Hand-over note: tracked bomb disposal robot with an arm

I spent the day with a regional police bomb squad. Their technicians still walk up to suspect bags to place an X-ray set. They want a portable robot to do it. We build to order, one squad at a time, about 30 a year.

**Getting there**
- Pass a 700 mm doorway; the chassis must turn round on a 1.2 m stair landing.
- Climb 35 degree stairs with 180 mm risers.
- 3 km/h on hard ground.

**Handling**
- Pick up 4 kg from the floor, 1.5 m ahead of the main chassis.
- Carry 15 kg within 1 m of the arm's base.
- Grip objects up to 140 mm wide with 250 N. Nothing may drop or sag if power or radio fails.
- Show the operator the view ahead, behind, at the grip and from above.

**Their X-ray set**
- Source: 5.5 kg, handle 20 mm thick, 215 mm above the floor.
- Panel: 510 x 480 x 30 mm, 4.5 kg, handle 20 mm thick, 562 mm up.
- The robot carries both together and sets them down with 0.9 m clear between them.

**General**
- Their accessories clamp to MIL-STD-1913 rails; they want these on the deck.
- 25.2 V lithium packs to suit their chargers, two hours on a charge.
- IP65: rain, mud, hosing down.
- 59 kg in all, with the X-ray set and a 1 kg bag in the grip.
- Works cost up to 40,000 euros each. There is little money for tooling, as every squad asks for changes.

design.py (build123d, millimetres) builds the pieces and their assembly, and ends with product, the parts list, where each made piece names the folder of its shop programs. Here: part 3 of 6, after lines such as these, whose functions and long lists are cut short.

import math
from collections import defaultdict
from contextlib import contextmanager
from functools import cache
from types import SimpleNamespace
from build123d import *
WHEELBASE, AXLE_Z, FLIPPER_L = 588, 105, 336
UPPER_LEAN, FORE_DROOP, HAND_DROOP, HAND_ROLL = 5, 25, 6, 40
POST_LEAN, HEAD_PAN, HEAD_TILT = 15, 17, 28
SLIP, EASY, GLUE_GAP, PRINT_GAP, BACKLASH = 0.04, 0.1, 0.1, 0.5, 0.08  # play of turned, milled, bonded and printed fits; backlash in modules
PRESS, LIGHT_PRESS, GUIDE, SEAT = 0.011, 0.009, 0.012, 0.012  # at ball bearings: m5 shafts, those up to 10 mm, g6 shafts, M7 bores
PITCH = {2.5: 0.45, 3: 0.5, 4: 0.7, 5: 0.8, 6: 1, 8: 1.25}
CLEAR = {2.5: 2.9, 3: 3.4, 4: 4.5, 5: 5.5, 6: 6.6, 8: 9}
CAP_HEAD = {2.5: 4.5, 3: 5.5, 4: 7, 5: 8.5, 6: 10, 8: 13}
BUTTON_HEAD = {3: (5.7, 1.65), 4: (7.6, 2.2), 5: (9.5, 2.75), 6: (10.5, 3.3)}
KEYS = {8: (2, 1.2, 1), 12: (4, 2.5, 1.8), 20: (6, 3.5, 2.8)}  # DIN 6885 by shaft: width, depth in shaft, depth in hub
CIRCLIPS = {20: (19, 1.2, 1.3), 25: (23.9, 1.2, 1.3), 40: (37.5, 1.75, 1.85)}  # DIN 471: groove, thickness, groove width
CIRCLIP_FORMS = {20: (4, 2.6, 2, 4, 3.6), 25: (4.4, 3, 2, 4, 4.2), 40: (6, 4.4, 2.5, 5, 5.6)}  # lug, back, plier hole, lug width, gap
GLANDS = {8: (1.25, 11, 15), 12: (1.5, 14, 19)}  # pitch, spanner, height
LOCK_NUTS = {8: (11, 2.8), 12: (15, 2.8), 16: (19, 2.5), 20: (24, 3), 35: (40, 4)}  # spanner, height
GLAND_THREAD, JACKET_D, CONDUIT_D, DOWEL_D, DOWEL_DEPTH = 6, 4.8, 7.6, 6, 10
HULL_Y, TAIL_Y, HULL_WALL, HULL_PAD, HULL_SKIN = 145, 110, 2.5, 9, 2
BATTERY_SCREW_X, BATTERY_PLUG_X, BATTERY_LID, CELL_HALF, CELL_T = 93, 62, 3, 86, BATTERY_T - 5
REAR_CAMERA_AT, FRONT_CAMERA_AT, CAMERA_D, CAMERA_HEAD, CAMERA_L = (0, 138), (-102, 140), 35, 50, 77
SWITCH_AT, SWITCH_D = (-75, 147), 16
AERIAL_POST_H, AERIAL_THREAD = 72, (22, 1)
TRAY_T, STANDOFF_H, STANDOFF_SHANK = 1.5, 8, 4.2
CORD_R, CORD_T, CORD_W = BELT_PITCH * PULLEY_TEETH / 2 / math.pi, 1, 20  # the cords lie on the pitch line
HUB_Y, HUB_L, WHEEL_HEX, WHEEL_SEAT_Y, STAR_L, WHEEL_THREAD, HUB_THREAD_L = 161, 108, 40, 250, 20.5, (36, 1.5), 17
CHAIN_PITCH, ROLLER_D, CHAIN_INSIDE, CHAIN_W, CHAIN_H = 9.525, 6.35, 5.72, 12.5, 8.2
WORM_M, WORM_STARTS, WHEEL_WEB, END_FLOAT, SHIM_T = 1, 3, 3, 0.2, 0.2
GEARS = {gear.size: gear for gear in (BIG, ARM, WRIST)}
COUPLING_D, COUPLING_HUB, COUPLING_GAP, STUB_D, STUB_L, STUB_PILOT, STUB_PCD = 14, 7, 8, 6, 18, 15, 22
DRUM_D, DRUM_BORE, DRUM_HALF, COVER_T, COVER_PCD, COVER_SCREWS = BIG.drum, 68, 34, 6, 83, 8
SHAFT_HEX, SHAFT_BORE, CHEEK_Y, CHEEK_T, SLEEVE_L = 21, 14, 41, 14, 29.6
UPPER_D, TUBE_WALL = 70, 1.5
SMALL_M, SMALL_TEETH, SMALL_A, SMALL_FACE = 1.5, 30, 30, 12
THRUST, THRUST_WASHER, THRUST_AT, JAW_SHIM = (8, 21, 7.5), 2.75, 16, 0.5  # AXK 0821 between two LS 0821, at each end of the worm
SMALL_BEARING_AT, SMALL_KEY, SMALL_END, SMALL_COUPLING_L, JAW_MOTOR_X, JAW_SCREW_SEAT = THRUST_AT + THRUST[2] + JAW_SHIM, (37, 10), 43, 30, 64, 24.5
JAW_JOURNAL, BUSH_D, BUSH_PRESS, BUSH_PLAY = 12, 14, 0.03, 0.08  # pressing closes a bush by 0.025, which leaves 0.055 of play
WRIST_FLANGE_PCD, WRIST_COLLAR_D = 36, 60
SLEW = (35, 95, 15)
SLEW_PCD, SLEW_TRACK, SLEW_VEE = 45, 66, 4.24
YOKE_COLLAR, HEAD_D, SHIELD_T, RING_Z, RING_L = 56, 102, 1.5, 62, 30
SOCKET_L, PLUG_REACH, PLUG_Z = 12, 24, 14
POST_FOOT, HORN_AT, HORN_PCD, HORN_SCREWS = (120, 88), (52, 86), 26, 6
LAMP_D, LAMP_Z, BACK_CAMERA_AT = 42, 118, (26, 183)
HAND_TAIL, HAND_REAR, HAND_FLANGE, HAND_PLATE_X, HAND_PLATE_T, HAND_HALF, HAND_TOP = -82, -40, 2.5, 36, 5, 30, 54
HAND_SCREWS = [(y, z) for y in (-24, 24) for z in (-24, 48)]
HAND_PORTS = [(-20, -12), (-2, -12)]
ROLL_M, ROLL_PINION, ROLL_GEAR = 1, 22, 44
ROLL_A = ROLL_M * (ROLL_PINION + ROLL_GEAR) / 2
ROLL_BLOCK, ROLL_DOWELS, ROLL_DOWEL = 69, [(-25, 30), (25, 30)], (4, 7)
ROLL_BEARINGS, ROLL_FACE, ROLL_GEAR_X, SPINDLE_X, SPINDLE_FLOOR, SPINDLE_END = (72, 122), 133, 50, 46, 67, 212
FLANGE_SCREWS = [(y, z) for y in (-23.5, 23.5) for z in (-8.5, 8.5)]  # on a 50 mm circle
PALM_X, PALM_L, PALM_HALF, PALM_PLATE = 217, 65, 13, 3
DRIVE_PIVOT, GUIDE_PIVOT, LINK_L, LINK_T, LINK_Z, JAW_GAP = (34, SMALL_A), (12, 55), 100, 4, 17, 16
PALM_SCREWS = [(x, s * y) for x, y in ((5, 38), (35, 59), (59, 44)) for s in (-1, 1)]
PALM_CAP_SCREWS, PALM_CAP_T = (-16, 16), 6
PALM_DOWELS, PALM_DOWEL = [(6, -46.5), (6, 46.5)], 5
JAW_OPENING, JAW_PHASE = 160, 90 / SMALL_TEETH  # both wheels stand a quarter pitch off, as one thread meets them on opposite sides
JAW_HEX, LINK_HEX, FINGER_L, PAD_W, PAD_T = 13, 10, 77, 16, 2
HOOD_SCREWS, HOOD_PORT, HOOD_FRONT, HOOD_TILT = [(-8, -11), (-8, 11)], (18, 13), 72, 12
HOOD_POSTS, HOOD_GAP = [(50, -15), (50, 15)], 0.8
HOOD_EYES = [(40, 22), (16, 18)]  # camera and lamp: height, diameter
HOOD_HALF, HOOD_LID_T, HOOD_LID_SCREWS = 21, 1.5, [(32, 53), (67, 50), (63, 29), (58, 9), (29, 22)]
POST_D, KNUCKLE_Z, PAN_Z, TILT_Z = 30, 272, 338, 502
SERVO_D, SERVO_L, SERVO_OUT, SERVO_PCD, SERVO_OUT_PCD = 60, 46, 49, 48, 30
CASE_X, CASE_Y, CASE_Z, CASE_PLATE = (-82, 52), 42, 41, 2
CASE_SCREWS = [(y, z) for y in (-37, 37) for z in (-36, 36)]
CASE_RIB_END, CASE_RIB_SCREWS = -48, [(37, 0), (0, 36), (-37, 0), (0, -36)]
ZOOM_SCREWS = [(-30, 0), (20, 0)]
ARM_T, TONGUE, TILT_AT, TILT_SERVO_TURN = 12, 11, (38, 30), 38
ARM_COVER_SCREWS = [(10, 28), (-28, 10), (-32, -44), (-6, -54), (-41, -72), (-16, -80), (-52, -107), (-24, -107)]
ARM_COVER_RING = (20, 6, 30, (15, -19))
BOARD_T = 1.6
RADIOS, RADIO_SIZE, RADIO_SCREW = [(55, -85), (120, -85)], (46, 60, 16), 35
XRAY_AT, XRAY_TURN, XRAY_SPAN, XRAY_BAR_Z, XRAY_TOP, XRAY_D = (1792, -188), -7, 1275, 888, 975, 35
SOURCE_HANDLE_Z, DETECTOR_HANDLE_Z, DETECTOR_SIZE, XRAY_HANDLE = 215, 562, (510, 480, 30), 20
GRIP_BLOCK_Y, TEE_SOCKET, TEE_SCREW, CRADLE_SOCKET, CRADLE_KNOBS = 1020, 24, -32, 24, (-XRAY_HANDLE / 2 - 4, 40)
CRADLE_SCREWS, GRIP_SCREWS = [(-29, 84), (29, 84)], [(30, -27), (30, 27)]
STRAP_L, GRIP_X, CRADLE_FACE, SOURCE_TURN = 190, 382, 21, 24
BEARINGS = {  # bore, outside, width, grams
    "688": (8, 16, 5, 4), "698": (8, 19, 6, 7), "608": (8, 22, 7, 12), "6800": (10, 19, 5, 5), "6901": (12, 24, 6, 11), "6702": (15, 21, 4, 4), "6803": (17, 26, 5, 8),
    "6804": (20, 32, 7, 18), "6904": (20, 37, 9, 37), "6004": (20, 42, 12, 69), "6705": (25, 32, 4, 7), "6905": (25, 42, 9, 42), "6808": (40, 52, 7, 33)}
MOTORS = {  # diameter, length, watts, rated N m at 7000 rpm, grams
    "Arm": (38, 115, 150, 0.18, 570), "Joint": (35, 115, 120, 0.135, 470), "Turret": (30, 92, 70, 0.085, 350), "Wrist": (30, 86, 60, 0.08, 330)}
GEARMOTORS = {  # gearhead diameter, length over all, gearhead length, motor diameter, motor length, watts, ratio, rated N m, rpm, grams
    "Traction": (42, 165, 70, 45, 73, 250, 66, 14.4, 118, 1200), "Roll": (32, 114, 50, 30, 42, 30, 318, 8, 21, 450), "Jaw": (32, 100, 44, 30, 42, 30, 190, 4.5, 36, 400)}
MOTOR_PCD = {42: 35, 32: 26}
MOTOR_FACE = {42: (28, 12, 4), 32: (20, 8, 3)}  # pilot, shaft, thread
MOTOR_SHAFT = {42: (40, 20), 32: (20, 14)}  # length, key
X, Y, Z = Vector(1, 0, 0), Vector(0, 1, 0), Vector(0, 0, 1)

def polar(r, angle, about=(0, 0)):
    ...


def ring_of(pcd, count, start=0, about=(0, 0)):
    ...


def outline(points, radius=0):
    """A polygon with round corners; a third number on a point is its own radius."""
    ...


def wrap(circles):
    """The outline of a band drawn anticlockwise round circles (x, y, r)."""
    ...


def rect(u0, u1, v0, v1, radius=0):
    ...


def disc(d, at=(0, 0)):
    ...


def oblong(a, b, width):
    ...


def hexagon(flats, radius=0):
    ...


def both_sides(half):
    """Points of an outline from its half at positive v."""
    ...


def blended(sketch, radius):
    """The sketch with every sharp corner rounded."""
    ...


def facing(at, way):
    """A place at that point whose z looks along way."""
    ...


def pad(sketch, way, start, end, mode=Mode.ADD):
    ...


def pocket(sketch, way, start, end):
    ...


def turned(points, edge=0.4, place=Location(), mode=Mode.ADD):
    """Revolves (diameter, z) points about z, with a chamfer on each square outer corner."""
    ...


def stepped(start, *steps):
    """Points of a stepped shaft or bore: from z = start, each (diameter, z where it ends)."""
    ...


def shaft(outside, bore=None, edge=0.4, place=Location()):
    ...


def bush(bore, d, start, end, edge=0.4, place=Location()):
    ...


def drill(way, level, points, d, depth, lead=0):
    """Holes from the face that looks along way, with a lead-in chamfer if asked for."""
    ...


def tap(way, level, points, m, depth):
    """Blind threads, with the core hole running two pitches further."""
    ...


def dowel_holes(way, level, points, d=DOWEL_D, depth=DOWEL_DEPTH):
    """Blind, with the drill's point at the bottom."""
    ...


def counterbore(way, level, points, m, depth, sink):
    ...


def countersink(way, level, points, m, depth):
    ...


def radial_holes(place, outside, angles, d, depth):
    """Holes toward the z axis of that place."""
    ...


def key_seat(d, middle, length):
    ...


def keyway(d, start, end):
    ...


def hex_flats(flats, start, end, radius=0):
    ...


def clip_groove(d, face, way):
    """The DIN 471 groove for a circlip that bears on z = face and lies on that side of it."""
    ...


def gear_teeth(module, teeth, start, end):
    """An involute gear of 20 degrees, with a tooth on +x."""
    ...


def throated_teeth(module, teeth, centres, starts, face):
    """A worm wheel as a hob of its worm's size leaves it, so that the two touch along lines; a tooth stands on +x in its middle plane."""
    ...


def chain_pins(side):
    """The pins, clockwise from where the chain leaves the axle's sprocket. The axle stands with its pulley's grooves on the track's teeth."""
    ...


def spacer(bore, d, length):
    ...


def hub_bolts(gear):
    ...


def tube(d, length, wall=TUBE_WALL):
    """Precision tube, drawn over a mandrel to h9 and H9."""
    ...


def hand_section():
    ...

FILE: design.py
@cache
def make_hand_body():
    wall, low, high = HAND_HALF - 2.5, -HAND_HALF + GLAND_THREAD, HAND_TOP - 3.5
    room = outline([(-22, low, 8), (wall, low, 16), (wall, high, 19), (-wall, high, 19), (-wall, 28, 8), (-22, 20, 4)])
    with BuildPart() as body:
        pad(hand_section() - room, X, HAND_REAR, HAND_PLATE_X)
        tap(X, HAND_PLATE_X, HAND_SCREWS, 3, 9)
        tap(-X, HAND_REAR, HAND_SCREWS, 3, 7)
        drill(-Y, -HAND_HALF, [(0, 0)], 20, 3.5, 0.5)
        drill(-Y, -HAND_HALF, ring_of(WRIST_FLANGE_PCD, 6), 4, 12)
        drill(-Z, -HAND_HALF, HAND_PORTS, 12, GLAND_THREAD + 2)
        drill(Z, HAND_TOP, HOOD_SCREWS, 3, 4)
        drill(Z, HAND_TOP, [HOOD_PORT], 9, 10)
    return body.part


@cache
def make_hand_cover():
    """A rounded cap over the roll motor's tail."""
    section = lambda inset: oblong((0, 0), (0, HAND_TOP - HAND_HALF), 2 * (HAND_HALF - inset))
    with BuildPart() as cover:
        pad(section(0.5), X, HAND_TAIL, HAND_REAR)
        fillet(cover.faces().sort_by(Axis.X)[0].edges(), 10)
        offset(amount=-2, openings=cover.faces().sort_by(Axis.X)[-1])
        pad(hand_section() - section(2.5), X, HAND_REAR - HAND_FLANGE, HAND_REAR)
        drill(X, HAND_REAR, HAND_SCREWS, CLEAR[3], HAND_FLANGE)
    return cover.part


@cache
def make_roll_plate():
    with BuildPart() as plate:
        pad(hand_section(), Z, 0, HAND_PLATE_T)
        drill(Z, HAND_PLATE_T, HAND_SCREWS, CLEAR[3], HAND_PLATE_T)
        drill(Z, HAND_PLATE_T, [(0, ROLL_A), (0, 0)], 20, HAND_PLATE_T)
        drill(Z, HAND_PLATE_T, ROLL_DOWELS, ROLL_DOWEL[0], HAND_PLATE_T)
        drill(Z, HAND_PLATE_T, ring_of(MOTOR_PCD[32], 4, 45, (0, ROLL_A)), CLEAR[3], HAND_PLATE_T)
    return plate.part


@cache
def make_roll_housing():
    start = HAND_PLATE_X + HAND_PLATE_T
    with BuildPart() as housing:
        pad(hand_section(), X, start, ROLL_BLOCK)
        pad(disc(58), X, ROLL_BLOCK, ROLL_FACE)
        pocket(wrap([(0, 0, 27), (0, ROLL_A, 18)]), X, start, ROLL_BLOCK - 3)
        drill(-X, ROLL_BLOCK - 3, [(0, 0)], 52, ROLL_BEARINGS[0] + 10 - ROLL_BLOCK)
        drill(X, ROLL_FACE, [(0, 0)], 52, ROLL_FACE - ROLL_BEARINGS[1], 0.5)
        drill(X, ROLL_FACE, [(0, 0)], 49, ROLL_FACE - ROLL_BLOCK)
        drill(X, ROLL_BLOCK, HAND_SCREWS, CLEAR[3], ROLL_BLOCK - start)
        dowel_holes(-X, start, ROLL_DOWELS, *ROLL_DOWEL)  # they set the gears' centres
        tap(Z, HAND_TOP, HOOD_POSTS, 3, 5)
    return housing.part


@cache
def make_roll_spindle():
    with BuildPart() as spindle:
        shaft(stepped(SPINDLE_X, (20 - SLIP, ROLL_GEAR_X + 14), (39.9, ROLL_BEARINGS[0]), (40 + PRESS, ROLL_BEARINGS[1] + 7), (42, SPINDLE_END - 5), (58, SPINDLE_END)),
              stepped(SPINDLE_X, (0, SPINDLE_FLOOR), (34, SPINDLE_END)))
        drill(-Z, SPINDLE_X, [(0, 0)], 8, SPINDLE_FLOOR - SPINDLE_X, 0.4)
        clip_groove(40, ROLL_BEARINGS[0], -1)
        clip_groove(20, ROLL_GEAR_X, -1)
        key_seat(20, ROLL_GEAR_X + 7, 12)
        drill(Z, SPINDLE_END, FLANGE_SCREWS, CLEAR[4], 5)
    return spindle.part


@cache
def make_roll_gear():
    with BuildPart() as gear:
        gear_teeth(ROLL_M, ROLL_GEAR, 0, 10)
        pad(disc(30), Z, 10, 14)
        drill(Z, 14, [(0, 0)], 20, 14, 0.4)
        keyway(20, 0, 14)
    return gear.part


@cache
def make_roll_pinion():
    with BuildPart() as pinion:
        gear_teeth(ROLL_M, ROLL_PINION, 0, 11)
        pad(disc(16), Z, -8, 0)
        drill(-Z, -8, [(0, 0)], 8, 19, 0.4)
        keyway(8, -8, 11)
        radial_holes(Pos(0, 0, -4), 16, [180], 3, 5)
    return pinion.part


@cache
def make_jaw_motor_mount():  # z = 0 is the motor's face
    length = JAW_MOTOR_X - DRIVE_PIVOT[0]
    with BuildPart() as mount:
        shaft(stepped(0, (34 - SLIP, length - 5), (58, length)), stepped(0, (20.1, 3), (17, length)))
        counterbore(Z, length, ring_of(MOTOR_PCD[32], 4, 45), 3, length, length - JAW_SCREW_SEAT)
        drill(Z, length, FLANGE_SCREWS, CLEAR[4], 5)
    return mount.part


def palm_plan():
    return outline(both_sides([(0, 63, 10), (44, 63, 10), (PALM_L, 46, 6)]))


@cache
def make_palm():
    with BuildPart() as palm:
        pad(palm_plan(), Z, -PALM_HALF, PALM_HALF)
        drill(Z, PALM_HALF, [(DRIVE_PIVOT[0], s * DRIVE_PIVOT[1]) for s in (-1, 1)], 50, 2 * PALM_HALF)
        drill(Z, PALM_HALF, [(GUIDE_PIVOT[0], s * GUIDE_PIVOT[1]) for s in (-1, 1)], 8, 2 * PALM_HALF)
        drill(X, PALM_L, [(0, 0)], 22, PALM_L - DRIVE_PIVOT[0] + SMALL_BEARING_AT + 7, 0.4)
        drill(-X, 0, [(0, 0)], 18, 8)
        tap(-X, 0, FLANGE_SCREWS, 4, 7.2)
        tap(X, PALM_L, [(y, 0) for y in PALM_CAP_SCREWS], 4, 7.2)
        for s in (-1, 1):
            tap(s * Z, s * PALM_HALF, PALM_SCREWS, 3, 6)
        drill(Z, PALM_HALF, PALM_DOWELS, PALM_DOWEL, 2 * PALM_HALF)  # dowels keep the bushes of both plates in line
    return palm.part


@cache
def make_palm_plate():
    with BuildPart() as plate:
        pad(palm_plan(), Z, 0, PALM_PLATE)
        drill(Z, PALM_PLATE, [(DRIVE_PIVOT[0], s * DRIVE_PIVOT[1]) for s in (-1, 1)], BUSH_D, PALM_PLATE)
        drill(Z, PALM_PLATE, PALM_DOWELS, PALM_DOWEL, PALM_PLATE)
        drill(Z, PALM_PLATE, [(GUIDE_PIVOT[0], s * GUIDE_PIVOT[1]) for s in (-1, 1)], 8.5, PALM_PLATE)
        countersink(Z, PALM_PLATE, PALM_SCREWS, 3, PALM_PLATE)
    return plate.part


@cache
def make_palm_cap():
    with BuildPart() as cap:
        pad(rect(-21, 21, -PALM_HALF, PALM_HALF, 5), Z, 0, PALM_CAP_T)
        drill(-Z, 0, [(0, 0)], 17, 0.5)
        drill(Z, PALM_CAP_T, [(y, 0) for y in PALM_CAP_SCREWS], CLEAR[4], PALM_CAP_T)
    return cap.part


@cache
def make_jaw_bush():
    return spacer(JAW_JOURNAL, BUSH_D + BUSH_PRESS, 3.8)


@cache
def make_jaw_shaft():
    end, middle = LINK_Z + LINK_T, PALM_HALF - 0.2
    with BuildPart() as stub:
        shaft(stepped(-end, (JAW_JOURNAL - BUSH_PLAY, -middle), (15, middle), (JAW_JOURNAL - BUSH_PLAY, end)), edge=0.3)
        hex_flats(JAW_HEX, -middle, middle)
        for s in (-1, 1):
            hex_flats(LINK_HEX, s * LINK_Z, s * end)
            tap(s * Z, s * end, [(0, 0)], 4, 8.5)
    return stub.part


@cache
def make_link_pin():
    with BuildPart() as pin:
        shaft(stepped(-LINK_Z, (8 - SLIP, LINK_Z)), edge=0.3)
        for s in (-1, 1):
            tap(s * Z, s * LINK_Z, [(0, 0)], 4, 8.5)
    return pin.part


@cache
def make_drive_link():
    with BuildPart() as link:
        pad(wrap([(0, 0, 11), (LINK_L, 0, 7)]), Z, 0, LINK_T)
        pocket(hexagon(LINK_HEX), Z, 0, LINK_T)
        pocket([oblong((x, 0), (x + 24, 0), 6.5) for x in (24, 60)], Z, 0, LINK_T)
        drill(Z, LINK_T, [(LINK_L, 0)], 4.1, LINK_T)
    return link.part


@cache
def make_guide_link():
    with BuildPart() as link:
        pad(oblong((0, 0), (LINK_L, 0), 15), Z, 0, LINK_T)
        pocket([oblong((x, 0), (x + 28, 0), 6) for x in (15, 57)], Z, 0, LINK_T)
        drill(Z, LINK_T, [(0, 0), (LINK_L, 0)], 4.1, LINK_T)
    return link.part


@cache
def make_finger():
    """Its origin is the drive link's pin; the pad faces -y."""
    guide, face = (GUIDE_PIVOT[0] - DRIVE_PIVOT[0], GUIDE_PIVOT[1] - DRIVE_PIVOT[1]), JAW_GAP / 2 + PAD_T - DRIVE_PIVOT[1]
    half = LINK_Z - 0.2
    with BuildPart() as finger:
        pad(outline([(8, face, 4), (FINGER_L, face, 1), (FINGER_L, face + 7, 3), (20, face + 18, 12), (-21, 37, 7), (-34, 25, 7)]), Z, -half, half)
        for s in (-1, 1):
            pocket(rect(16, FINGER_L, face, 20), Z, s * PAD_W / 2, s * half)
        drill(Z, half, [(0, 0), guide], 8, 2 * half)
    return finger.part


@cache
def make_finger_pad():
    with BuildPart() as grip:
        pad(rect(18, FINGER_L - 1, -PAD_W / 2, PAD_W / 2, 2), Z, 0, PAD_T)
    return grip.part


def hood_eye(z):
    """Where the gripper's camera or lamp looks out of its hood."""
    return Pos(HOOD_FRONT, 0, z) * Rot(0, 90 + HOOD_TILT, 0)


@cache
def make_camera_hood():
    with BuildPart() as hood:
        pad(outline([(4, 0), (HOOD_FRONT - 8, 0), (HOOD_FRONT + 4, 56, 4), (26, 60, 5), (22, 18, 3), (4, 16, 3)]), Y, -HOOD_HALF, HOOD_HALF)
        pad(rect(-14, 6, -HOOD_HALF, HOOD_HALF, 3), Z, 0, 3)
        pocket(outline([(7, 0), (HOOD_FRONT - 14, 0), (HOOD_FRONT - 3, 53), (29, 56), (25, 15), (7, 13)]), Y, -18, 18)
        for z, d in HOOD_EYES:
            with Locations(hood_eye(z)):
                Cylinder(d / 2 + 0.15, 30, mode=Mode.SUBTRACT)
        drill(Z, 3, HOOD_SCREWS, CLEAR[3], 3)
        pad([disc(9.5, p) for p in HOOD_POSTS], Z, 0, 56)
        pad([disc(6.5, p) for p in HOOD_LID_SCREWS], Y, 1 - HOOD_HALF, 9.5 - HOOD_HALF)
        counterbore(Z, 60, HOOD_POSTS, 3, 60, 57)
        pocket(rect(33, 44, 27, 48, 3), Y, -HOOD_HALF, 3 - HOOD_HALF)  # the way to the leads, under the lid
        drill(-Y, -HOOD_HALF, HOOD_LID_SCREWS, 2.3, 8.3)
    return hood.part


@cache
def make_hood_lid():
    with BuildPart() as lid:
        pad(outline([(23, 3), (63, 3), (74, 54), (27, 58)], 3), Z, 0, HOOD_LID_T)
        drill(Z, HOOD_LID_T, HOOD_LID_SCREWS, 3.2, HOOD_LID_T)
    return lid.part


@cache
def make_hood_gasket():
    with BuildPart() as gasket:
        pad(rect(-14, HOOD_FRONT - 8, -HOOD_HALF, HOOD_HALF, 3), Z, 0, 1)
        pocket(rect(9, 32, -18, 18, 3), Z, 0, 1)
        drill(Z, 1, HOOD_SCREWS + HOOD_POSTS, CLEAR[3], 1)
    return gasket.part


# ---------------------------------------------------------------- camera post and head

@cache
def make_post_foot():
    """A barrel between the elbow's horns; the post stands along x."""
    with BuildPart() as foot:
        shaft(stepped(-CHEEK_Y, (40, CHEEK_Y)), stepped(-CHEEK_Y, (18, CHEEK_Y)))
        drill(X, 20, [(0, 0)], 36.5, 8)
        drill(X, 20, [(0, 0)], 25, 32)
        for s in (-1, 1):
            tap(s * Z, s * CHEEK_Y, ring_of(HORN_PCD, HORN_SCREWS, POST_LEAN - FORE_DROOP - 90), 4, 9)
    return foot.part


@cache
def make_post_sleeve():
    with BuildPart() as sleeve:
        shaft(stepped(-20, (25 - GLUE_GAP, 0), (36, 62)), stepped(-20, (19, 62)))
        drill(Z, 62, [(0, 0)], POST_D + GLUE_GAP, 56, 0.5)
    return sleeve.part


@cache
def make_camera_post():
    with BuildPart() as post:
        tube(POST_D, KNUCKLE_Z - 26 - 18)
    return post.part


@cache
def make_post_knuckle():
    """The post's upper socket with the tongue that the head is clamped on; the clamp's axis is y."""
    with BuildPart() as knuckle:
        turned([(POST_D + GLUE_GAP, -84), (36, -84), (36, 16), (0, 16), (0, -26), (POST_D + GLUE_GAP, -26)])
        pocket([rect(-20, 20, s * TONGUE, s * 20) for s in (-1, 1)], Z, -23, 16)
        drill(Y, TONGUE, [(0, 0)], 8.2, 2 * TONGUE)
    return knuckle.part


@cache
def make_head_fork():
    top = PAN_Z - KNUCKLE_Z
    with BuildPart() as fork:
        pad(disc(94), Z, top - 16, top)
        pocket(disc(90), Z, top - 16, top - 6)
        for s in (-1, 1):
            pad(outline([(-18, top - 6), (-18, -18, 17.9), (18, -18, 17.9), (18, top - 6)]), Y, s * TONGUE, s * (TONGUE + 8))
        drill(-Y, -TONGUE - 8, [(0, 0)], 8.2, 8)
        drill(Y, TONGUE + 8, [(0, 0)], 8, 8)
        drill(Z, top, ring_of(SERVO_PCD, 4), CLEAR[3], 6)
        drill(Z, top, [(0, 0)], 12, 6)
    return fork.part


@cache
def make_servo_can():
    with BuildPart() as can:
        shaft([(64, 0), (70, 3), (70, 22), (64, 28), (64, SERVO_L + 2)], stepped(0, (SERVO_D + GLUE_GAP, SERVO_L), (42, SERVO_L + 2)))
    return can.part


def arm_cover_screws():
    return ARM_COVER_SCREWS + ring_of(*ARM_COVER_RING)


def head_arm_side():
    drop, x = TILT_Z - PAN_Z - SERVO_OUT, -TILT_AT[0]
    return outline([(x - 20, -drop), (x + 20, -drop), (x + 20, 17 - drop, 12), (6, -42, 20), (35, -24, 20), (35, 35, 34.9), (-35, 35, 34.9), (-35, -26, 30),
                    (x - 20, 17 - drop, 12)])

@cache
def make_head_arm():
    """Its origin is the middle of the camera, on the tilt axis."""
    drop, face = TILT_Z - PAN_Z - SERVO_OUT, -CASE_Y - SERVO_OUT
    hub = x, y = -TILT_AT[0], -TILT_AT[1]
    with BuildPart() as arm:
        pad(head_arm_side(), Y, face - ARM_T, face)
        pad(outline([(x - 20, face), (x + 20, face), (x + 20, y + 20, 19.9), (x - 20, y + 20, 19.9)]), Z, -drop, 14 - drop)
        pocket(oblong((0, 0), (x, 10 - drop), 16), Y, face - ARM_T, face - 2.5)  # cable way
        drill(-Y, face - ARM_T, [(0, 0)], 12, ARM_T)
        drill(-Y, face - ARM_T, [(x, 7.5 - drop)], 8, ARM_T - face + y + 2)
        drill(-Z, -drop, [hub], 16, 11.5)
        drill(Z, 14 - drop, ring_of(SERVO_OUT_PCD, 4, 45, hub), CLEAR[3], 14)
        counterbore(-Y, face - ARM_T, ring_of(SERVO_PCD, 4, TILT_SERVO_TURN), 3, ARM_T, 5)
        tap(-Y, face - ARM_T, arm_cover_screws(), 3, 6)
    return arm.part


@cache
def make_head_arm_cover():
    with BuildPart() as cover:
        pad(head_arm_side(), Z, 0, 1.5)
        drill(Z, 1.5, arm_cover_screws(), CLEAR[3], 1.5)
    return cover.part


def case_section():
    return rect(-CASE_Y, CASE_Y, -CASE_Z, CASE_Z, 3)


@cache
def make_camera_case():
    y, z = CASE_Y - 2, CASE_Z - 2
    room = outline(both_sides([(-y, z - 9), (9 - y, z - 9, 1), (9 - y, z), (y - 9, z), (y - 9, z - 9, 1), (y, z - 9)]), 7.5)
    with BuildPart() as case:
        pad(case_section() - room, X, *CASE_X)
        pad(case_section() - blended(room - [disc(7, p) for p in CASE_RIB_SCREWS], 7.5), X, CASE_X[0], CASE_RIB_END)
        tap(-X, CASE_X[0], CASE_SCREWS + CASE_RIB_SCREWS, 3, 7)
        tap(X, CASE_X[1], CASE_SCREWS, 3, 7)
        drill(-Y, -CASE_Y, ring_of(SERVO_OUT_PCD, 4, 45), CLEAR[3], 2)
        drill(-Y, -CASE_Y, [(0, 0)], 14, 2)
        drill(-Z, -CASE_Z, ZOOM_SCREWS, CLEAR[3], 2)
    return case.part


def case_plate(screws):
    pad(case_section(), Z, 0, CASE_PLATE)
    drill(Z, CASE_PLATE, screws, CLEAR[3], CASE_PLATE)


@cache
def make_camera_back():
    with BuildPart() as plate:
        case_plate(CASE_SCREWS + CASE_RIB_SCREWS)
    return plate.part


@cache
def make_camera_front():
    with BuildPart() as plate:
        case_plate(CASE_SCREWS)
        drill(Z, CASE_PLATE, [(0, 0)], 48, CASE_PLATE)
    return plate.part


# ---------------------------------------------------------------- X-ray frame

def frame_tube(length, pinned=True):
    with BuildPart() as length_of_tube:
        tube(XRAY_D, length)
        if pinned:  # the cradle's upper hand screw passes through a leg
            radial_holes(Pos(0, 0, CRADLE_KNOBS[1] - CRADLE_SOCKET), XRAY_D, (0, 180), 8.5, 4)
    return length_of_tube.part


@cache
def make_frame_bar():
    return frame_tube(XRAY_SPAN - 2 * TEE_SOCKET, False)


@cache
def make_source_leg():
    return frame_tube(XRAY_TOP - SOURCE_HANDLE_Z - CRADLE_SOCKET)


@cache
def make_detector_leg():
    return frame_tube(XRAY_TOP - DETECTOR_HANDLE_Z - CRADLE_SOCKET)


@cache
def make_corner_clamp():
    """A slit collar for a leg, along z, with a socket for the bar toward +y."""
    with BuildPart() as clamp:
        pad(outline([(-22, 26), (-22, -20, 5), (-11, -20, 5.5), (-11, -40, 2), (11, -40, 2), (11, -20, 5.5), (22, -20, 5), (22, 26)]), Z, -21, 21)
        pad(disc(41), Y, 26, 70)
        drill(Z, 21, [(0, 0)], XRAY_D, 42, 0.5)
        drill(Y, 70, [(0, 0)], XRAY_D + GLUE_GAP, 70 - TEE_SOCKET, 0.5)
        pocket(rect(-2.75, 2.75, -40, -15), Z, -21, 21)
        drill(X, 11, [(TEE_SCREW, 0)], CLEAR[6], 11)
        drill(-X, -11, [(TEE_SCREW, 0)], 6, 11)
    return clamp.part


@cache
def make_grip_block():
    """A slit cage, clamped on the bar, which runs along z. For carrying it is slid to the frame's balance point, 590 mm from the source."""
    with BuildPart() as block:
        pad(rect(-24, 24, -38, 38, 2), Z, -32, 32)
        drill(Z, 32, [(0, 0)], XRAY_D, 64, 0.5)
        drill(Z, 32, [(x, -28) for x in (-15, 0, 15)], 12, 64)
        pocket([rect(s * 22, s * 35, a * 3, a * 22, 3.5) for s in (-1, 1) for a in (-1, 1)], X, -24, 24)
        pocket(rect(-2.75, 2.75, 15, 38), Z, -32, 32)
        drill(X, 24, GRIP_SCREWS, CLEAR[5], 24)
        drill(-X, -24, GRIP_SCREWS, 5, 24)
    return block.part


@cache
def make_cradle():
    """Sits over a unit's handle, which runs along y, and takes a leg from above. One hand screw, under the handle, draws the slot shut; the other pins the leg."""
    back = -26
    with BuildPart() as cradle:
        pad(rect(back, CRADLE_FACE, -24, 24, 6), Z, -24, 100)
        pad(rect(back, CRADLE_FACE, -36, 36, 2), Z, 76, 92)
        drill(Z, 100, [(0, 0)], XRAY_D, 100 - CRADLE_SOCKET, 0.5)
        pocket(rect(-3.25, 3.25, -36, 36), Z, 70, 100)
        pocket(rect(-XRAY_HANDLE / 2, XRAY_HANDLE / 2, -24, 24), Z, -24, XRAY_HANDLE / 2)
        for m, points in ((8, [(0, z) for z in CRADLE_KNOBS]), (5, CRADLE_SCREWS)):
            drill(X, CRADLE_FACE, points, CLEAR[m], CRADLE_FACE)
            drill(-X, back, points, m, -back)
    return cradle.part


# ---------------------------------------------------------------- bought parts

@cache
def make_screw(kind, m, length):
    with BuildPart() as screw:
        if kind == "ISO4762":
            top, socket = m, 0.8 * m
            turned([(0, -length), (m, -length), (m, 0), (CAP_HEAD[m], 0), (CAP_HEAD[m], top), (0, top)], 0)
        elif kind == "ISO10642":
            top, socket = 0, 0.63 * m
            turned([(0, -length), (m, -length), (m, -0.62 * m), (2.24 * m, 0), (0, 0)], 0)
        elif kind == "ISO4026":
            top, socket = 0, 0.5 * m
            pad(disc(m), Z, -length, 0)
        else:
            head, top = BUTTON_HEAD.get(m, (5.6, 2.2))
            socket = 0.6 * m
            turned([(0, -length), (m, -length), (m, 0), (head, 0), (head, 0.3 * top), (0.55 * head, top), (0, top)], 0)
        pocket(hexagon(socket), Z, top - 0.4 * m, top)
    return screw.part


@cache
def make_bearing_ring(size, outer):
    bore, d, width = BEARINGS[size][:3]
    land, shield = bore + 0.32 * (d - bore) + 0.1 * outer, d - 0.3 * (d - bore)
    track = [(land, 0.3 * width), (land + 0.3 * width, width / 2), (land, 0.7 * width)]
    with BuildPart() as race:
        if outer:
            turned([(d, 0), (shield, 0), (shield, 0.3), (land, 0.3), *track, (land, width - 0.3), (shield, width - 0.3), (shield, width), (d, width)], 0.3)
        else:
            turned([(bore, 0), (land, 0), *track, (land, width), (bore, width)], 0.3)
    return race.part


@cache
def make_thrust_race(fixed):
    """The shaft's washer of a needle thrust bearing, or the housing's with the needles and their cage."""
    bore, d, width = THRUST
    with BuildPart() as race:
        if fixed:
            shaft(stepped(THRUST_WASHER, (d - 1, width - THRUST_WASHER), (d, width)), stepped(THRUST_WASHER, (bore + EASY, width)), edge=0)
        else:
            bush(bore, d, 0, THRUST_WASHER, 0)
    return race.part


@cache
def make_worm_wheel(size):
    gear = GEARS[size]
    half = gear.face / 2
    with BuildPart() as wheel:
        throated_teeth(WORM_M, gear.teeth, gear.worm_at[0], WORM_STARTS, gear.face)
        drill(-Z, -half, [(0, 0)], gear.rim, gear.face - WHEEL_WEB)
        drill(Z, half, [(0, 0)], gear.spigot, WHEEL_WEB, 0.4)
        drill(Z, half, ring_of(gear.wheel_pcd, 4, 45), CLEAR[3], WHEEL_WEB)
    return wheel.part


@cache
def make_jaw_wheel():
    with BuildPart() as wheel:
        throated_teeth(SMALL_M, SMALL_TEETH, SMALL_A, 1, SMALL_FACE)
        pad(disc(19), Z, 0.2 - PALM_HALF, PALM_HALF - 0.2)
        pocket(Rot(0, 0, -JAW_PHASE) * hexagon(JAW_HEX), Z, -PALM_HALF, PALM_HALF)
        drill(Z, SMALL_FACE / 2, ring_of(28, 6), 7, SMALL_FACE)
    return wheel.part


@cache
def make_slewing_outer_ring():
    (_, d, width), inside, edge = SLEW, SLEW_TRACK + 0.5, 0.75
    with BuildPart() as race:
        turned([(inside, 0), (d - 2 * edge, 0), (d, edge), (d, width - edge), (d - 2 * edge, width), (inside, width),
                (inside, width / 2 + SLEW_VEE), (inside + 2 * SLEW_VEE, width / 2), (inside, width / 2 - SLEW_VEE)], 0)
        drill(Z, width, ring_of(COVER_PCD, COVER_SCREWS), CLEAR[4], width)
        drill(Z, width, ring_of(COVER_PCD, COVER_SCREWS), 8, 4.4)
    return race.part


@cache
def make_slewing_inner_ring():
    (bore, _, width), outside, edge = SLEW, SLEW_TRACK - 0.5, 0.75
    low, high = width / 2 - SLEW_VEE, width / 2 + SLEW_VEE
    with BuildPart() as race:
        turned([(bore, edge), (bore + 2 * edge, 0), (outside, 0), (outside, low), (SLEW_TRACK, low), (SLEW_TRACK + 2 * SLEW_VEE, width / 2),
                (SLEW_TRACK, high), (outside, high), (outside, width), (bore + 2 * edge, width), (bore, width - edge)], 0)
        drill(Z, width, ring_of(SLEW_PCD, 8), 4, width)
    return race.part


@cache
def make_ring(bore, d, width):
    """Washers and shims."""
    with BuildPart() as ring:
        bush(bore, d, 0, width, 0)
    return ring.part


@cache
def make_seal(bore, d, width):
    with BuildPart() as seal:
        turned([(d + 0.2, 0), (d + 0.2, width), (bore + 2, width), (bore, 0.8), (bore, 0.4), (bore + 2, 0.4), (bore + 3.5, width - 1), (d - 2.5, width - 1), (d - 2.5, 0)], 0)
    return seal.part


@cache
def make_key(d, length):
    """Drawn in its seat on +x of a shaft along z."""
    width, depth, _ = KEYS[d]
    with BuildPart() as key:
        pad(oblong((0, (width - length) / 2), (0, (length - width) / 2), width), X, d / 2 - depth, d / 2 - depth + width)
    return key.part


@cache
def make_circlip(d):
    groove, thick, _ = CIRCLIPS[d]
    lug, back, hole, wide, gap = CIRCLIP_FORMS[d]
    r, across = groove / 2, (gap + wide) / 2
    with BuildPart() as clip:
        with BuildSketch() as flat:
            with Locations((0, 0.2 * back)):
                Circle(r + 0.8 * back)
            with Locations((-across, -0.6 * r), (across, -0.6 * r)):
                Rectangle(wide, r + lug, align=(Align.CENTER, Align.MAX))
            Circle(r + lug, mode=Mode.INTERSECT)
            Circle(r, mode=Mode.SUBTRACT)
            Rectangle(gap, r + 2 * lug, align=(Align.CENTER, Align.MAX), mode=Mode.SUBTRACT)
            fillet(flat.vertices(), 0.15 * back)
            with Locations(*[(s * across, -math.sqrt((r + lug - hole) ** 2 - across ** 2)) for s in (-1, 1)]):
                Circle(hole / 2, mode=Mode.SUBTRACT)
        extrude(amount=thick)
    return clip.part


@cache
def make_circular_spline(size):
    gear = GEARS[size]
    with BuildPart() as spline:
        bush(gear.cup_d + 1, gear.ring_d - GUIDE, 0, gear.ring_t, 0.3)
        drill(Z, gear.ring_t, ring_of(gear.pcd, 16, gear.first), CLEAR[gear.screw], gear.ring_t)
    return spline.part


@cache
def make_flexspline(size):
    gear = GEARS[size]
    floor = gear.length - gear.hub_t
    with BuildPart() as cup:
        shaft(stepped(0.3, (gear.cup_d + 0.8, gear.ring_t), (gear.cup_d, floor + 0.6), (gear.hub_d, gear.length)),
              stepped(0.3, (gear.cup_d - 1.2, floor), (gear.hub_bore, gear.length)), edge=0)
        drill(Z, gear.length, hub_bolts(gear), CLEAR[4], gear.hub_t)
    return cup.part


@cache
def make_wave_generator(size):
    gear = GEARS[size]
    (near, far), (_, seat, width, _) = gear.places, BEARINGS[gear.bearing]
    with BuildPart() as cam:
        shaft(stepped(near, (gear.spigot - GUIDE, gear.collar_z), (gear.collar_d, 0.5), (gear.cup_d - 1.4, far + width)),
              stepped(near, (seat - SEAT, near + width), (seat - 2, far), (seat - SEAT, far + width)), edge=0.2)
        tap(-Z, gear.collar_z, ring_of(gear.wheel_pcd, 4, 45), 3, 6)
    return cam.part


@cache
def make_friction_shim(size):
    gear = GEARS[size]
    with BuildPart() as shim:
        bush(gear.hub_bore + 0.5, gear.hub_d, 0, SHIM_T, 0)
        drill(Z, SHIM_T, hub_bolts(gear), CLEAR[4], SHIM_T)
    return shim.part


def coupling_jaws(angles):
    return [outline([(0, 0), polar(COUPLING_D, a - 22.5), polar(COUPLING_D, a + 22.5)]) & (disc(COUPLING_D) - disc(STUB_D + 1)) for a in angles]


@cache
def make_coupling_hub():
    with BuildPart() as hub:
        bush(STUB_D, COUPLING_D, -COUPLING_HUB, 0, 0)
        pad(coupling_jaws((0, 180)), Z, 0, COUPLING_GAP - 1)
        radial_holes(Pos(0, 0, -COUPLING_HUB / 2), COUPLING_D, [180], 3, 5)
    return hub.part


@cache
def make_coupling_spider():
    with BuildPart() as spider:
        pad(disc(COUPLING_D - 0.5) - coupling_jaws(range(0, 360, 90)), Z, 0, COUPLING_GAP - 0.4)
    return spider.part


@cache
def make_cords(centres):
    with BuildPart() as cords:
        pad(oblong((0, 0), (centres, 0), 2 * CORD_R + CORD_T) - oblong((0, 0), (centres, 0), 2 * CORD_R - CORD_T), Z, -CORD_W / 2, CORD_W / 2)
    return cords.part


@cache
def make_gland(m, bore):
    _, spanner, height = GLANDS[m]
    with BuildPart() as gland:
        pad(hexagon(spanner), Z, 0, 4)
        shaft([(m, -GLAND_THREAD), (m, 5), (spanner, 5), (spanner, height - 3), (spanner - 4, height)], edge=0)
        drill(Z, height, [(0, 0)], bore, height + GLAND_THREAD)
    return gland.part


@cache
def make_blanking_plug():
    with BuildPart() as plug:
        shaft(stepped(-GLAND_THREAD, (12, 0), (15, 3)), edge=0)
        pocket(hexagon(6), Z, 0.5, 3)
    return plug.part


@cache
def make_lock_nut(m):
    with BuildPart() as nut:
        pad(hexagon(LOCK_NUTS[m][0]) - disc(m), Z, 0, LOCK_NUTS[m][1])
    return nut.part


@cache
def make_insert_nut():
    with BuildPart() as nut:
        pad(hexagon(7) - disc(4), Z, 0, 3.2)
        turned([(4, 3.2), (6.6, 3.2), (5.6, 5), (4, 5)], 0)
    return nut.part


@cache
def make_dowel(d, length):
    with BuildPart() as pin:
        shaft(stepped(0, (d + PRESS, length)), edge=0.1 * d)
    return pin.part


@cache
def make_o_ring(bore, cord):
    with BuildPart() as ring:
        Torus((bore + cord) / 2, cord / 2)
    return ring.part


@cache
def make_gearmotor(name):
    """Planetary head, brushed motor, and a cap over brake and encoder; z = 0 is the mounting face."""
    d, length, head, can, body = GEARMOTORS[name][:5]
    pilot, stub, m = MOTOR_FACE[d]
    with BuildPart() as motor:
        shaft(stepped(-length, (min(can - 1, 32), -head - body), (can, -head), (d, 0), (pilot, 2)))
        drill(Z, 2, [(0, 0)], stub + 0.1, 8)
        drill(Z, -2, [(0, 0)], stub + 3.1, 4)
        drill(Z, 0, ring_of(MOTOR_PCD[d], 4, 45), m, 2.5 * m)
    return motor.part


@cache
def make_motor_shaft(d):
    stub, length, key = MOTOR_FACE[d][1], *MOTOR_SHAFT[d]
    with BuildPart() as output:
        shaft(stepped(-5.95, (stub + 3, -2.05), (stub, length)))
        key_seat(stub, length - 2 - key / 2, key)
    return output.part


@cache
def make_motor(name):
    """A brushed motor with a cap over brake and encoder; z = 0 is the mounting face."""
    d, length = MOTORS[name][:2]
    with BuildPart() as motor:
        shaft(stepped(-length, (min(d - 1, 32), 22 - length), (d, 0), (STUB_PILOT - GUIDE, 2)))
        drill(Z, 2, [(0, 0)], STUB_D + 0.1, 8)
        drill(Z, -2, [(0, 0)], STUB_D + 3.1, 4)
        drill(Z, 0, ring_of(STUB_PCD, 4, 45), 3, 7.5)
    return motor.part


@cache
def make_motor_stub():
    with BuildPart() as output:
        shaft(stepped(-5.95, (STUB_D + 3, -2.05), (STUB_D - GUIDE, STUB_L)))
    return output.part


@cache
def make_chain(side):
    pins = chain_pins(side)
    plates = [oblong(a, b, CHAIN_H - 0.3 * (k % 2)) for k, (a, b) in enumerate(zip(pins, pins[1:] + pins[:1]))]
    band = plates[0] + plates[1:]
    with BuildPart() as chain:
        pad([disc(ROLLER_D, p) for p in pins], Z, -CHAIN_INSIDE / 2, CHAIN_INSIDE / 2)
        for s in (-1, 1):
            pad(band, Z, s * CHAIN_INSIDE / 2, s * CHAIN_W / 2)
    return chain.part


def cell_plan():
    return rect(0.1 - CELL_HALF, CELL_HALF - 0.1, -36.9, 36.9, 9)


@cache
def make_cell_pad():  # keeps the handle's screws off the cells
    with BuildPart() as liner:
        pad(cell_plan(), Z, 0, 2)
    return liner.part


@cache
def make_cell_block():
    with BuildPart() as block:
        pad(cell_plan(), Z, 0, CELL_T)
        pad(disc(14, (BATTERY_PLUG_X, 0)), Z, -10, 0)
    return block.part


@cache
def make_battery_socket():
    with BuildPart() as socket:
        shaft(stepped(-14, (20, 0), (24, 1.5)))
        drill(Z, 1.5, [(0, 0)], 14.1, 9.5)
    return socket.part


@cache
def make_radio():
    length, width, height = RADIO_SIZE
    with BuildPart() as radio:
        pad(rect(-length / 2, length / 2, -width / 2, width / 2, 2), Z, 0, height)
        pad(oblong((0, -RADIO_SCREW), (0, RADIO_SCREW), 9), Z, 0, BOARD_T)
        drill(Z, BOARD_T, [(0, -RADIO_SCREW), (0, RADIO_SCREW)], 3.2, BOARD_T)
    return radio.part


@cache
def make_standoff():
    with BuildPart() as standoff:
        bush(3, STANDOFF_SHANK, 0, STANDOFF_H, 0)
    return standoff.part


@cache
def make_main_switch():
    with BuildPart() as switch:
        shaft(stepped(-24, (14, -12), (SWITCH_D, 0), (22, 5)))
        pad(rect(-2.5, 2.5, -10, 10, 1), Z, 5, 14)
    return switch.part


@cache
def make_drive_camera():
    with BuildPart() as camera:
        shaft(stepped(-CAMERA_L, (CAMERA_D, 0), (CAMERA_HEAD, 16)), edge=0.8)
        pad(oblong((-17, 0), (17, 0), 34), Z, 2, 14)  # ears with the lights and the bezel's screws
        drill(Z, 14, [(-29, 0), (29, 0)], 6, 1)
        pad([disc(4, (a * 25, b * 11)) for a in (-1, 1) for b in (-1, 1)], Z, 14, 15.5)
        drill(Z, 16, [(0, 0)], 35, 2)
    return camera.part


@cache
def make_glass(d):
    with BuildPart() as glass:
        pad(disc(d), Z, 0, 2)
    return glass.part


@cache
def make_barrel(d, behind, ahead):
    """A sealed lamp or camera in a round case, which looks along z."""
    with BuildPart() as unit:
        shaft(stepped(-behind, (d, ahead - 6), (d + 3, ahead)), edge=0.8)
        drill(Z, ahead, [(0, 0)], d - 4, 2)
    return unit.part


@cache
def make_aerial(length):
    with BuildPart() as whip:
        shaft(stepped(-12, (AERIAL_THREAD[0], 0), (25, 2), (16, 10)) + [(14, 12), (12, 0.2 * length), (10, 0.6 * length), (5, length - 8), (8, length - 6), (8, length)], edge=0)
    return whip.part


@cache
def make_bumper():
    with BuildPart() as bumper:
        turned([(0, -5), (7, -5), (10, -2), (8, -2), (8, 0), (20, 0), (20, 5), (34, 6), (34, 11), (24, 14), (0, 14)], 0)
    return bumper.part


@cache
def make_panel_socket():
    with BuildPart() as socket:
        shaft(stepped(-SOCKET_L, (20, 0), (27, 2.5)), stepped(-SOCKET_L, (0, -6), (14.1, -3), (15, -1.5), (14.1, 2.5)), edge=0)
    return socket.part


@cache
def make_angle_plug():
    """Its latch ring springs into the socket's groove; the cable leaves along x."""
    with BuildPart() as elbow:
        shaft([(14, -6), (14, -3), (14.9, -1.5), (14, -1.5), (14, 2.5), (17, 2.5), (17, PLUG_Z + 5), (13, PLUG_Z + 7)], edge=0)
        shaft([(11, 0), (11, 16), (7, PLUG_REACH)], edge=0, place=facing((0, 0, PLUG_Z), X))
    return elbow.part


@cache
def make_slip_ring(rotor, length):
    with BuildPart() as stator:
        shaft(stepped(-length, (22, 0), (20 - SLIP, HAND_PLATE_T)))
        drill(Z, HAND_PLATE_T, [(0, 0)], rotor, 8)
    return stator.part


@cache
def make_slip_ring_rotor(d):
    with BuildPart() as rotor:
        shaft(stepped(HAND_PLATE_T - 7.9, (d - GLUE_GAP, 20)))
    return rotor.part


@cache
def make_servo_case():
    with BuildPart() as case:
        shaft(stepped(0, (SERVO_D, SERVO_L)))
        drill(Z, SERVO_L, [(0, 0)], 40.1, 6.1)
        drill(-Z, 0, ring_of(SERVO_PCD, 4), 3, 7)
    return case.part


@cache
def make_servo_output():
    with BuildPart() as flange:
        shaft(stepped(SERVO_L - 6, (40, SERVO_OUT)))
        drill(Z, SERVO_OUT, ring_of(SERVO_OUT_PCD, 4, 45), 3, 7)
    return flange.part


@cache
def make_zoom_camera():
    with BuildPart() as block:
        pad(rect(-45, 30, -22, 22, 2), Z, 2 - CASE_Z, 24)
        pad(disc(42), X, 30, 47)
        drill(-Z, 2 - CASE_Z, ZOOM_SCREWS, 3, 7)
    return block.part


@cache
def make_hand_knob(stud):
    with BuildPart() as knob:
        shaft(stepped(-stud, (8, 0), (18, 20), (44, 34)), edge=1)
        pocket([disc(8, p) for p in ring_of(48, 8)], Z, 20, 34)
    return knob.part


@cache
def make_clamping_lever():
    with BuildPart() as lever:
        shaft(stepped(-22, (6, 0), (13, 18), (18, 36)))
        pad(wrap([(0, 30, 6), (74, 48, 5)]), Y, -5, 5)
    return lever.part


@cache
def make_tube_cap():
    bore = XRAY_D - 2 * TUBE_WALL
    with BuildPart() as cap:
        ribs = [p for z in (-10, -6) for p in ((bore - 1, z), (bore + 0.8, z + 2), (bore + 0.8, z + 3), (bore - 1, z + 3))]
        turned([(bore - 4, 0), (bore - 4, -10), *ribs, (bore - 1, 0), (XRAY_D - 0.4, 0), (XRAY_D - 2, 2), (0, 2), (0, 0)], 0)
    return cap.part


@cache
def make_xray_source():
    """It stands on z = 0 and shines along +y."""
    top, half = SOURCE_HANDLE_Z + XRAY_HANDLE / 2, XRAY_HANDLE / 2
    with BuildPart() as source:
        pad(rect(-55, 55, 16, 160, 22), Y, -90, 50)
        shaft([(104, 50), (104, 185), (92, 200), (62, 204), (58, 228)], edge=0, place=facing((0, 0, 76), Y))
        pad(rect(-42, 42, -105, 110, 8), Z, 0, 26)
        pad(outline([(-90, 150), (-72, 150), (-62, top - 2 * half, 8), (30, top - 2 * half, 4), (30, 150), (48, 150), (48, top, 12), (-78, top, 22)]), X, -half, half)
    return source.part


@cache
def make_source_shoe():
    with BuildPart() as shoe:
        pad(rect(-42, 42, 36, 156, 16), Y, -104, -90)
    return shoe.part


@cache
def make_source_battery():
    with BuildPart() as battery:
        pad(outline([(-104, 34, 0), (-104, 156, 0), (-182, 156), (-182, 40)], 12), X, -38, 38)
        pocket([rect(-38, 38, y - 2, y + 2) for y in range(-164, -115, 9)], Z, 154, 156)  # grip ribs
    return battery.part


@cache
def make_source_radio():
    with BuildPart() as radio:
        pad(rect(-95, -55, -50, 22, 6), Z, 80, 204)
        for z in (80, 194):  # end caps
            pad(rect(-97, -55, -52, 24, 6), Z, z, z + 10)
        shaft([(16, 204), (16, 226), (7, 232), (7, 268)], edge=0, place=Pos(-78, 8, 0))
    return radio.part


@cache
def make_detector():
    """It stands on z = 0 and faces -y."""
    (width, height, thick), top, half = DETECTOR_SIZE, DETECTOR_HANDLE_Z + XRAY_HANDLE / 2, XRAY_HANDLE / 2
    with BuildPart() as panel:
        pad(rect(-width / 2, width / 2, 0, height, 6), Y, -thick / 2, thick / 2)
        pocket(rect(12 - width / 2, width / 2 - 12, 12, height - 30), Y, -thick / 2, 1 - thick / 2)
        pad(rect(-82, 82, height - 20, top, 18) - rect(-46, 46, height - 30, top - 2 * half, 8), Y, -half, half)
    return panel.part


@cache
def make_rucksack():
    """The suspect object; it hangs from its origin."""
    rows = [(0, 4, 16, 12), (-45, 6, 52, 34), (-125, 2, 96, 56), (-215, -3, 108, 64), (-275, -12, 114, 62), (-330, 12, 84, 50), (-362, 38, 32, 26)]
    with BuildPart() as bag:
        for z, x, long, wide in rows:
            with BuildSketch(Plane((x, 0, z))):
                RectangleRounded(2 * long, 2 * wide, 0.6 * wide)
        loft()
    return bag.part


# ---------------------------------------------------------------- list of pieces

def made(material, finish, names):
    return {n: {"folder": n.lower().replace(" ", "_"), "material": material, "finish": finish} for n in names.split(", ")}


def bought(text, material, finish, grams, **more):
    return {"bought": text, "material": material, "finish": finish, "grams": grams, **more}


def threads(points, m, start, end, male=False, pitch=None):
    return [{"male": male, "d": m, "pitch": pitch or PITCH[m], "from": [*p, start], "to": [*p, end]} for p in points]


ALU, HARD_ALU, SHEET_ALU, STEEL = "aluminium 6061-T6", "aluminium 7075-T6", "aluminium 5052-H32", "alloy steel 42CrMo4"
BLACK, GREEN, BRIGHT, CENTRE = "#17181b paint", "#222e22 paint", "bright aluminium", [(0, 0)]
AERIAL_FOOT, XRAY_UNIT = threads(CENTRE, AERIAL_THREAD[0], 0, -12, True, AERIAL_THREAD[1]), "portable pulsed X-ray generator 270 kV, cordless, with radio trigger"
PIECES = {
    **made(ALU, GREEN, "Hull, Deck, Axle housing, Nose carrier"),
    **made(ALU, BLACK, "Aerial post, Rear hub, Front hub, Idler hub, Rim, Wheel star, Wheel screw, Rail clamp, Flipper spacer, Gear housing, Gear cover, Gear foot, "
                       "Worm cap, Wrist worm cap, Upper tube, Stub tube, Motor can, Turret frame, Shoulder cap, Forearm root, Fore tube, Inner tube, Step bush, Step collar, "
                       "Forearm band, Wrist housing, Wrist cover, Wrist cap, Hand body, Roll plate, Roll housing, Post foot, Post sleeve, Camera post, Post knuckle, Head fork, "
                       "Servo can, Head arm, Camera case, Corner clamp, Grip block, Cradle, Drive foot, Turret shield, Arm housing, Arm worm cap, Battery lid"),
    **made(ALU, "#26292f paint", "Frame bar, Source leg, Detector leg"),
    **made(ALU, BRIGHT, "High motor bracket, Low motor bracket, Clamp jaw, Motor sleeve, Wrist sleeve, Jaw motor mount, Palm, Palm cap, Hub spacer, Idler spacer, Root ring, "
                        "Wave spacer, Arm motor sleeve"),
    **made(HARD_ALU, BLACK, "Flipper arm, Flipper plate, Turret head, Yoke base, Yoke cheek, Yoke drive cheek, Right elbow cheek, Left elbow cheek, Drive cover, Arm drive cover"),
    **made(ALU, "#17181b anodised", "Deck rail"),
    **made(HARD_ALU, "#3a3b3e anodised", "Roll spindle, Rear axle, Flipper shaft, Shaft sleeve, Drive sleeve, Cross shaft, Arm cross shaft, Wrist shaft"),
    **made(HARD_ALU, BRIGHT, "Palm plate, Drive link, Guide link, Finger"),
    **made(SHEET_ALU, BLACK, "Track frame, Shelf, Right cheek cover, Left cheek cover, Cable guard, Horn plate, Junction lid, Hood lid, Head arm cover, Camera back, Camera front"),
    **made(SHEET_ALU, BRIGHT, "Tray"),
    **made(STEEL, "blackened steel", "Wrist hub, Small coupling, Jaw shaft, Roll gear, Roll pinion, Motor sprocket, Axle sprocket"),
    **made("case-hardening steel 16MnCr5", "bright steel", "Worm, Arm worm, Wrist worm, Small worm"),
    **made("stainless steel 303", "stainless steel", "Idler axle, Link pin"),
    **made("stainless steel 304", "stainless steel", "Battery handle"),
    **made("phosphor bronze", "bronze", "Jaw bush"),
    **made("acetal (POM)", "black plastic", "Battery case, Pulley, Track skid, Track guide, Top rail, Flipper rail"),
    **made("PA12", "#17181b plastic", "Tie bridge, Upper carrier, Fore carrier, Cable outlet, Junction box, Camera hood, Hand cover, Slip ring cup"),
    **made("rubber NBR", "#cdc398 rubber", "Track, Flipper belt"),
    **made("rubber NR", "black rubber", "Finger pad"),
    **made("silicone", "black rubber", "Hood gasket, Cell pad"),
    **made("foam", "grey foam", "Turret seal, Junction gasket"),
    **made("foam", "black foam", "Deck gasket"),
    **made("FR4", "green", "Controller board, Traction board, Axis board, Junction board"),
    "Tyre": bought("knobbly rubber tyre 210 x 80 for a 148 mm rim", "rubber", "black rubber", 310),
    "Tyre foam": bought("foam insert for a 210 x 80 tyre", "foam", "grey foam", 80),
    "Slewing outer ring": bought("sealed bolted crossed roller bearing 35 x 95 x 15, static 22.3 kN", "bearing steel", "ground steel", 371),
    "Slewing inner ring": bought("sealed bolted crossed roller bearing 35 x 95 x 15, static 22.3 kN", "bearing steel", "ground steel", 249,
                                 threads=threads(ring_of(SLEW_PCD, 8), 4, SLEW[2], 0)),
    "Jaw wheel": bought("throated worm wheel DIN 3975, CuAl10Ni, module 1.5, 30 teeth, for a 1-start worm of 15 mm, finish-bored", "aluminium bronze", "bronze", 132),
    "Thrust bearing": bought("needle thrust bearing AXK 0821 with two washers LS 0821, static 22 kN", "bearing steel", "ground steel", 8),
    "Thrust bearing washer": bought("needle thrust bearing AXK 0821 with two washers LS 0821, static 22 kN", "bearing steel", "ground steel", 6),
    "Coupling hub": bought("hub of a jaw coupling size 7, 14 mm, bore 6, 1.2 N m", "aluminium", "aluminium", 3,
                           threads=[{"male": False, "d": 3, "pitch": PITCH[3], "from": [-COUPLING_D / 2, 0, -COUPLING_HUB / 2], "to": [-STUB_D / 2, 0, -COUPLING_HUB / 2]}]),
    "Coupling spider": bought("spider for a jaw coupling size 7, 92 Shore A", "TPU", "#d9a516 plastic", 0.7),
    "Track cords": bought("endless aramid cord sleeve, dipped, 1624 x 20 x 1", "aramid fabric", "#c9b24a fabric", 38),
    "Flipper cords": bought("endless aramid cord sleeve, dipped, 1120 x 20 x 1", "aramid fabric", "#c9b24a fabric", 26),
    "Blanking plug": bought("blanking plug M12 x 1.5, IP68", "PA6", "black plastic", 1, threads=threads(CENTRE, 12, 0, -GLAND_THREAD, True, 1.5)),
    "Cell block": bought("lithium-ion battery 7S2P 21700, 25.2 V 9 Ah, IP67, with protection board, thermistor and blind-mate plug", "cells in a sealed jacket",
                         "blue plastic", 1050),
    "Battery socket": bought("sealed blind-mate battery socket, 2 poles, 30 A", "PA6", "black plastic", 12, threads=threads(CENTRE, 20, 0, -14, True, 1.5)),
    "Data radio": bought("data radio module 2.4 GHz, 12 V 3 W, two aerial ports", "aluminium case", "aluminium", 60),
    "Video radio": bought("video transmitter module with a differential input, 12 V 5 W", "aluminium case", "aluminium", 60),
    "Insert nut": {"bought": "ISO10511 M4", "material": "stainless steel 304", "finish": "stainless steel"},
    "Standoff": {"bought": f"STANDOFF M3x{STANDOFF_H}"},
    "Main switch": bought("sealed rotary main and stop switch, 2 poles, 32 V 10 A, M16", "PA6", "black plastic", 18, threads=threads(CENTRE, SWITCH_D, 0, -12, True, 1)),
    "Drive camera": bought("sealed driving camera with LED ring and panel seal, M35, 24 V 3 W", "aluminium case", BLACK, 120, threads=threads(CENTRE, CAMERA_D, 0, -12, True, 1.5)),
    "Elbow camera": bought("sealed camera with LED ring, 35 mm barrel, 24 V 3 W", "aluminium case", BLACK, 120),
    "Camera glass": bought("coated glass window 35 x 2", "glass", "#7c7fb0 plastic", 5),
    "Zoom glass": bought("glass window 54 x 2", "glass", "clear", 11),
    "Elbow lamp": bought("sealed LED lamp 42 mm, 24 V 5 W", "aluminium case", BLACK, 110),
    "Gripper camera": bought("sealed bullet camera 22 mm, 24 V 1 W", "aluminium case", "#8e99a8 paint", 45),
    "Gripper lamp": bought("sealed LED lamp 18 mm, 24 V 1 W", "aluminium case", BLACK, 18),
    "Long aerial": bought("whip antenna 2.4 GHz, 250 mm, 50 ohm, sealed foot", "sheathed wire", "black rubber", 35, threads=AERIAL_FOOT),
    "Short aerial": bought("whip antenna for video, 170 mm, 50 ohm, sealed foot", "sheathed wire", "black rubber", 25, threads=AERIAL_FOOT),
    "Bumper": bought("push-in rubber buffer 34 x 14", "rubber", "black rubber", 10),
    "Arm socket": bought("sealed push-pull socket for potting, 20 mm, 6 poles, 12 A", "brass", "blackened steel", 20),
    "Deck socket": bought("sealed push-pull panel socket M20, 8 poles, 5 A", "brass", "blackened steel", 20, threads=threads(CENTRE, 20, 0, -SOCKET_L, True, 1.5)),
    "Arm plug": bought("sealed push-pull elbow plug, 6 poles, 12 A", "PA6", "black plastic", 15),
    "Deck plug": bought("sealed push-pull elbow plug, 8 poles, 5 A", "PA6", "black plastic", 15),
    "Slip ring": bought("capsule slip ring 22 mm, 6 ways, 2 A", "PA6 and gold contacts", "black plastic", 16),
    "Slip ring rotor": bought("capsule slip ring 22 mm, 6 ways, 2 A", "PA6 and gold contacts", "black plastic", 4),
    "Turret slip ring": bought("capsule slip ring 22 mm, 2 ways 10 A and 2 screened pairs, with socket", "PA6 and gold contacts", "black plastic", 26),
    "Turret slip ring rotor": bought("capsule slip ring 22 mm, 2 ways 10 A and 2 screened pairs, with socket", "PA6 and gold contacts", "black plastic", 9),
    "Servo case": bought("sealed servo actuator 60 mm, 24 V, 2 N m, with spring brake, CAN driver, absolute encoder and slip ring", "aluminium case", "dark grey paint", 210,
                         threads=threads(ring_of(SERVO_PCD, 4), 3, 0, 7)),
    "Servo output": bought("sealed servo actuator 60 mm, 24 V, 2 N m, with spring brake, CAN driver, absolute encoder and slip ring", "aluminium", "dark grey paint", 30,
                           threads=threads(ring_of(SERVO_OUT_PCD, 4, 45), 3, SERVO_OUT, SERVO_OUT - 7)),
    "Zoom camera": bought("zoom camera block 22x, 24 V 4 W", "steel case and glass", "dark grey paint", 210, threads=threads(ZOOM_SCREWS, 3, 2 - CASE_Z, 9 - CASE_Z)),
    "Clamping lever": bought("clamping lever M6 x 22, lever 78 mm", "zinc", "#d5d8dc paint", 80, threads=threads(CENTRE, 6, 0, -22, True)),
    "Tube cap": bought("ribbed end plug for 35 x 1.5 tube", "TPE", "black plastic", 4),
    "Xray source": bought(XRAY_UNIT, "aluminium case", BLACK, 4500),
    "Source shoe": bought(XRAY_UNIT, "PA6", "#d9a516 plastic", 100),
    "Source battery": bought(XRAY_UNIT, "ABS", "black plastic", 650),
    "Source radio": bought(XRAY_UNIT, "ABS", "#43363c plastic", 250),
    "Detector": bought("wireless flat X-ray detector, 17 inch, with handle", "carbon and aluminium", "#332f3b paint", 4500),
    "Rucksack": bought("rucksack", "fabric", "#e0559a fabric", 1000, prop=True),
}
PIECES["Aerial post"]["threads"] = threads(CENTRE, 12, -HULL_SKIN, -9, True, 1.5)
PIECES["Wheel screw"]["threads"] = threads(CENTRE, WHEEL_THREAD[0], -3.75, -12, True, WHEEL_THREAD[1])
PIECES["Rear hub"]["threads"] = PIECES["Front hub"]["threads"] = threads(CENTRE, WHEEL_THREAD[0], HUB_Y + HUB_L, HUB_Y + HUB_L - HUB_THREAD_L, False, WHEEL_THREAD[1])
SHAPES = {"Arm socket": (make_panel_socket,), "Deck socket": (make_panel_socket,), "Arm plug": (make_angle_plug,), "Deck plug": (make_angle_plug,),
          "Data radio": (make_radio,), "Video radio": (make_radio,), "Camera glass": (make_glass, 35), "Zoom glass": (make_glass, 54), "Elbow lamp": (make_barrel, LAMP_D, 96, 6),
          "Gripper camera": (make_barrel, HOOD_EYES[0][1], 10, 62), "Gripper lamp": (make_barrel, HOOD_EYES[1][1], 13, 26), "Long aerial": (make_aerial, 250),
          "Short aerial": (make_aerial, 170), "Elbow camera": (make_drive_camera,), "Track cords": (make_cords, WHEELBASE), "Flipper cords": (make_cords, FLIPPER_L),
          "Slip ring": (make_slip_ring, 8, 26), "Slip ring rotor": (make_slip_ring_rotor, 8), "Turret slip ring": (make_slip_ring, SHAFT_BORE, RING_L),
          "Turret slip ring rotor": (make_slip_ring_rotor, SHAFT_BORE), "Thrust bearing": (make_thrust_race, True), "Thrust bearing washer": (make_thrust_race, False)}


def stocked(name, shape, entry):
    """Enters a standard part of that size in the list of pieces."""
    PIECES[name], SHAPES[name] = entry, shape
    return name


def stock_shape(name):
    make, *sizes = SHAPES[name]
    return make(*sizes)


def ring_part(name, text, material, finish, size, density):
    return stocked(name, (make_ring, *size), bought(f"{text} {size[0]} x {size[1]} x {size[2]}", material, finish,
            round(density * (size[1] ** 2 - size[0] ** 2) * size[2] * math.pi / 4000, 1)))


def seal_part(*size):
    return stocked("Shaft seal {}x{}".format(*size), (make_seal, *size), bought("rotary shaft seal {} x {} x {}, nbr".format(*size), "rubber", "black rubber", size[2]))


def key_part(d, length):
    width = KEYS[d][0]
    return stocked(f"Key {width}x{length}", (make_key, d, length), bought(f"parallel key DIN 6885 A {width} x {width} x {length}", "steel C45", "steel",
            round(0.0075 * width * width * length, 1)))


def circlip_part(d):
    return stocked(f"Circlip {d}", (make_circlip, d), bought("shaft circlip DIN 471 {0} x {2}, groove {1} x {3}".format(d, *CIRCLIPS[d]), "spring steel", "blackened steel",
            round(d * d / 300, 1), flexible=True))


def gland_part(m=12, cable=JACKET_D):
    text = f"brass cable gland M{m} x {GLANDS[m][0]}, IP68, for cable to {cable} mm"
    return stocked(f"Gland M{m}x{round(cable)}", (make_gland, m, cable),
                   bought(text, "brass", "blackened steel", m, threads=threads(CENTRE, m, 0, -GLAND_THREAD, True, GLANDS[m][0])))
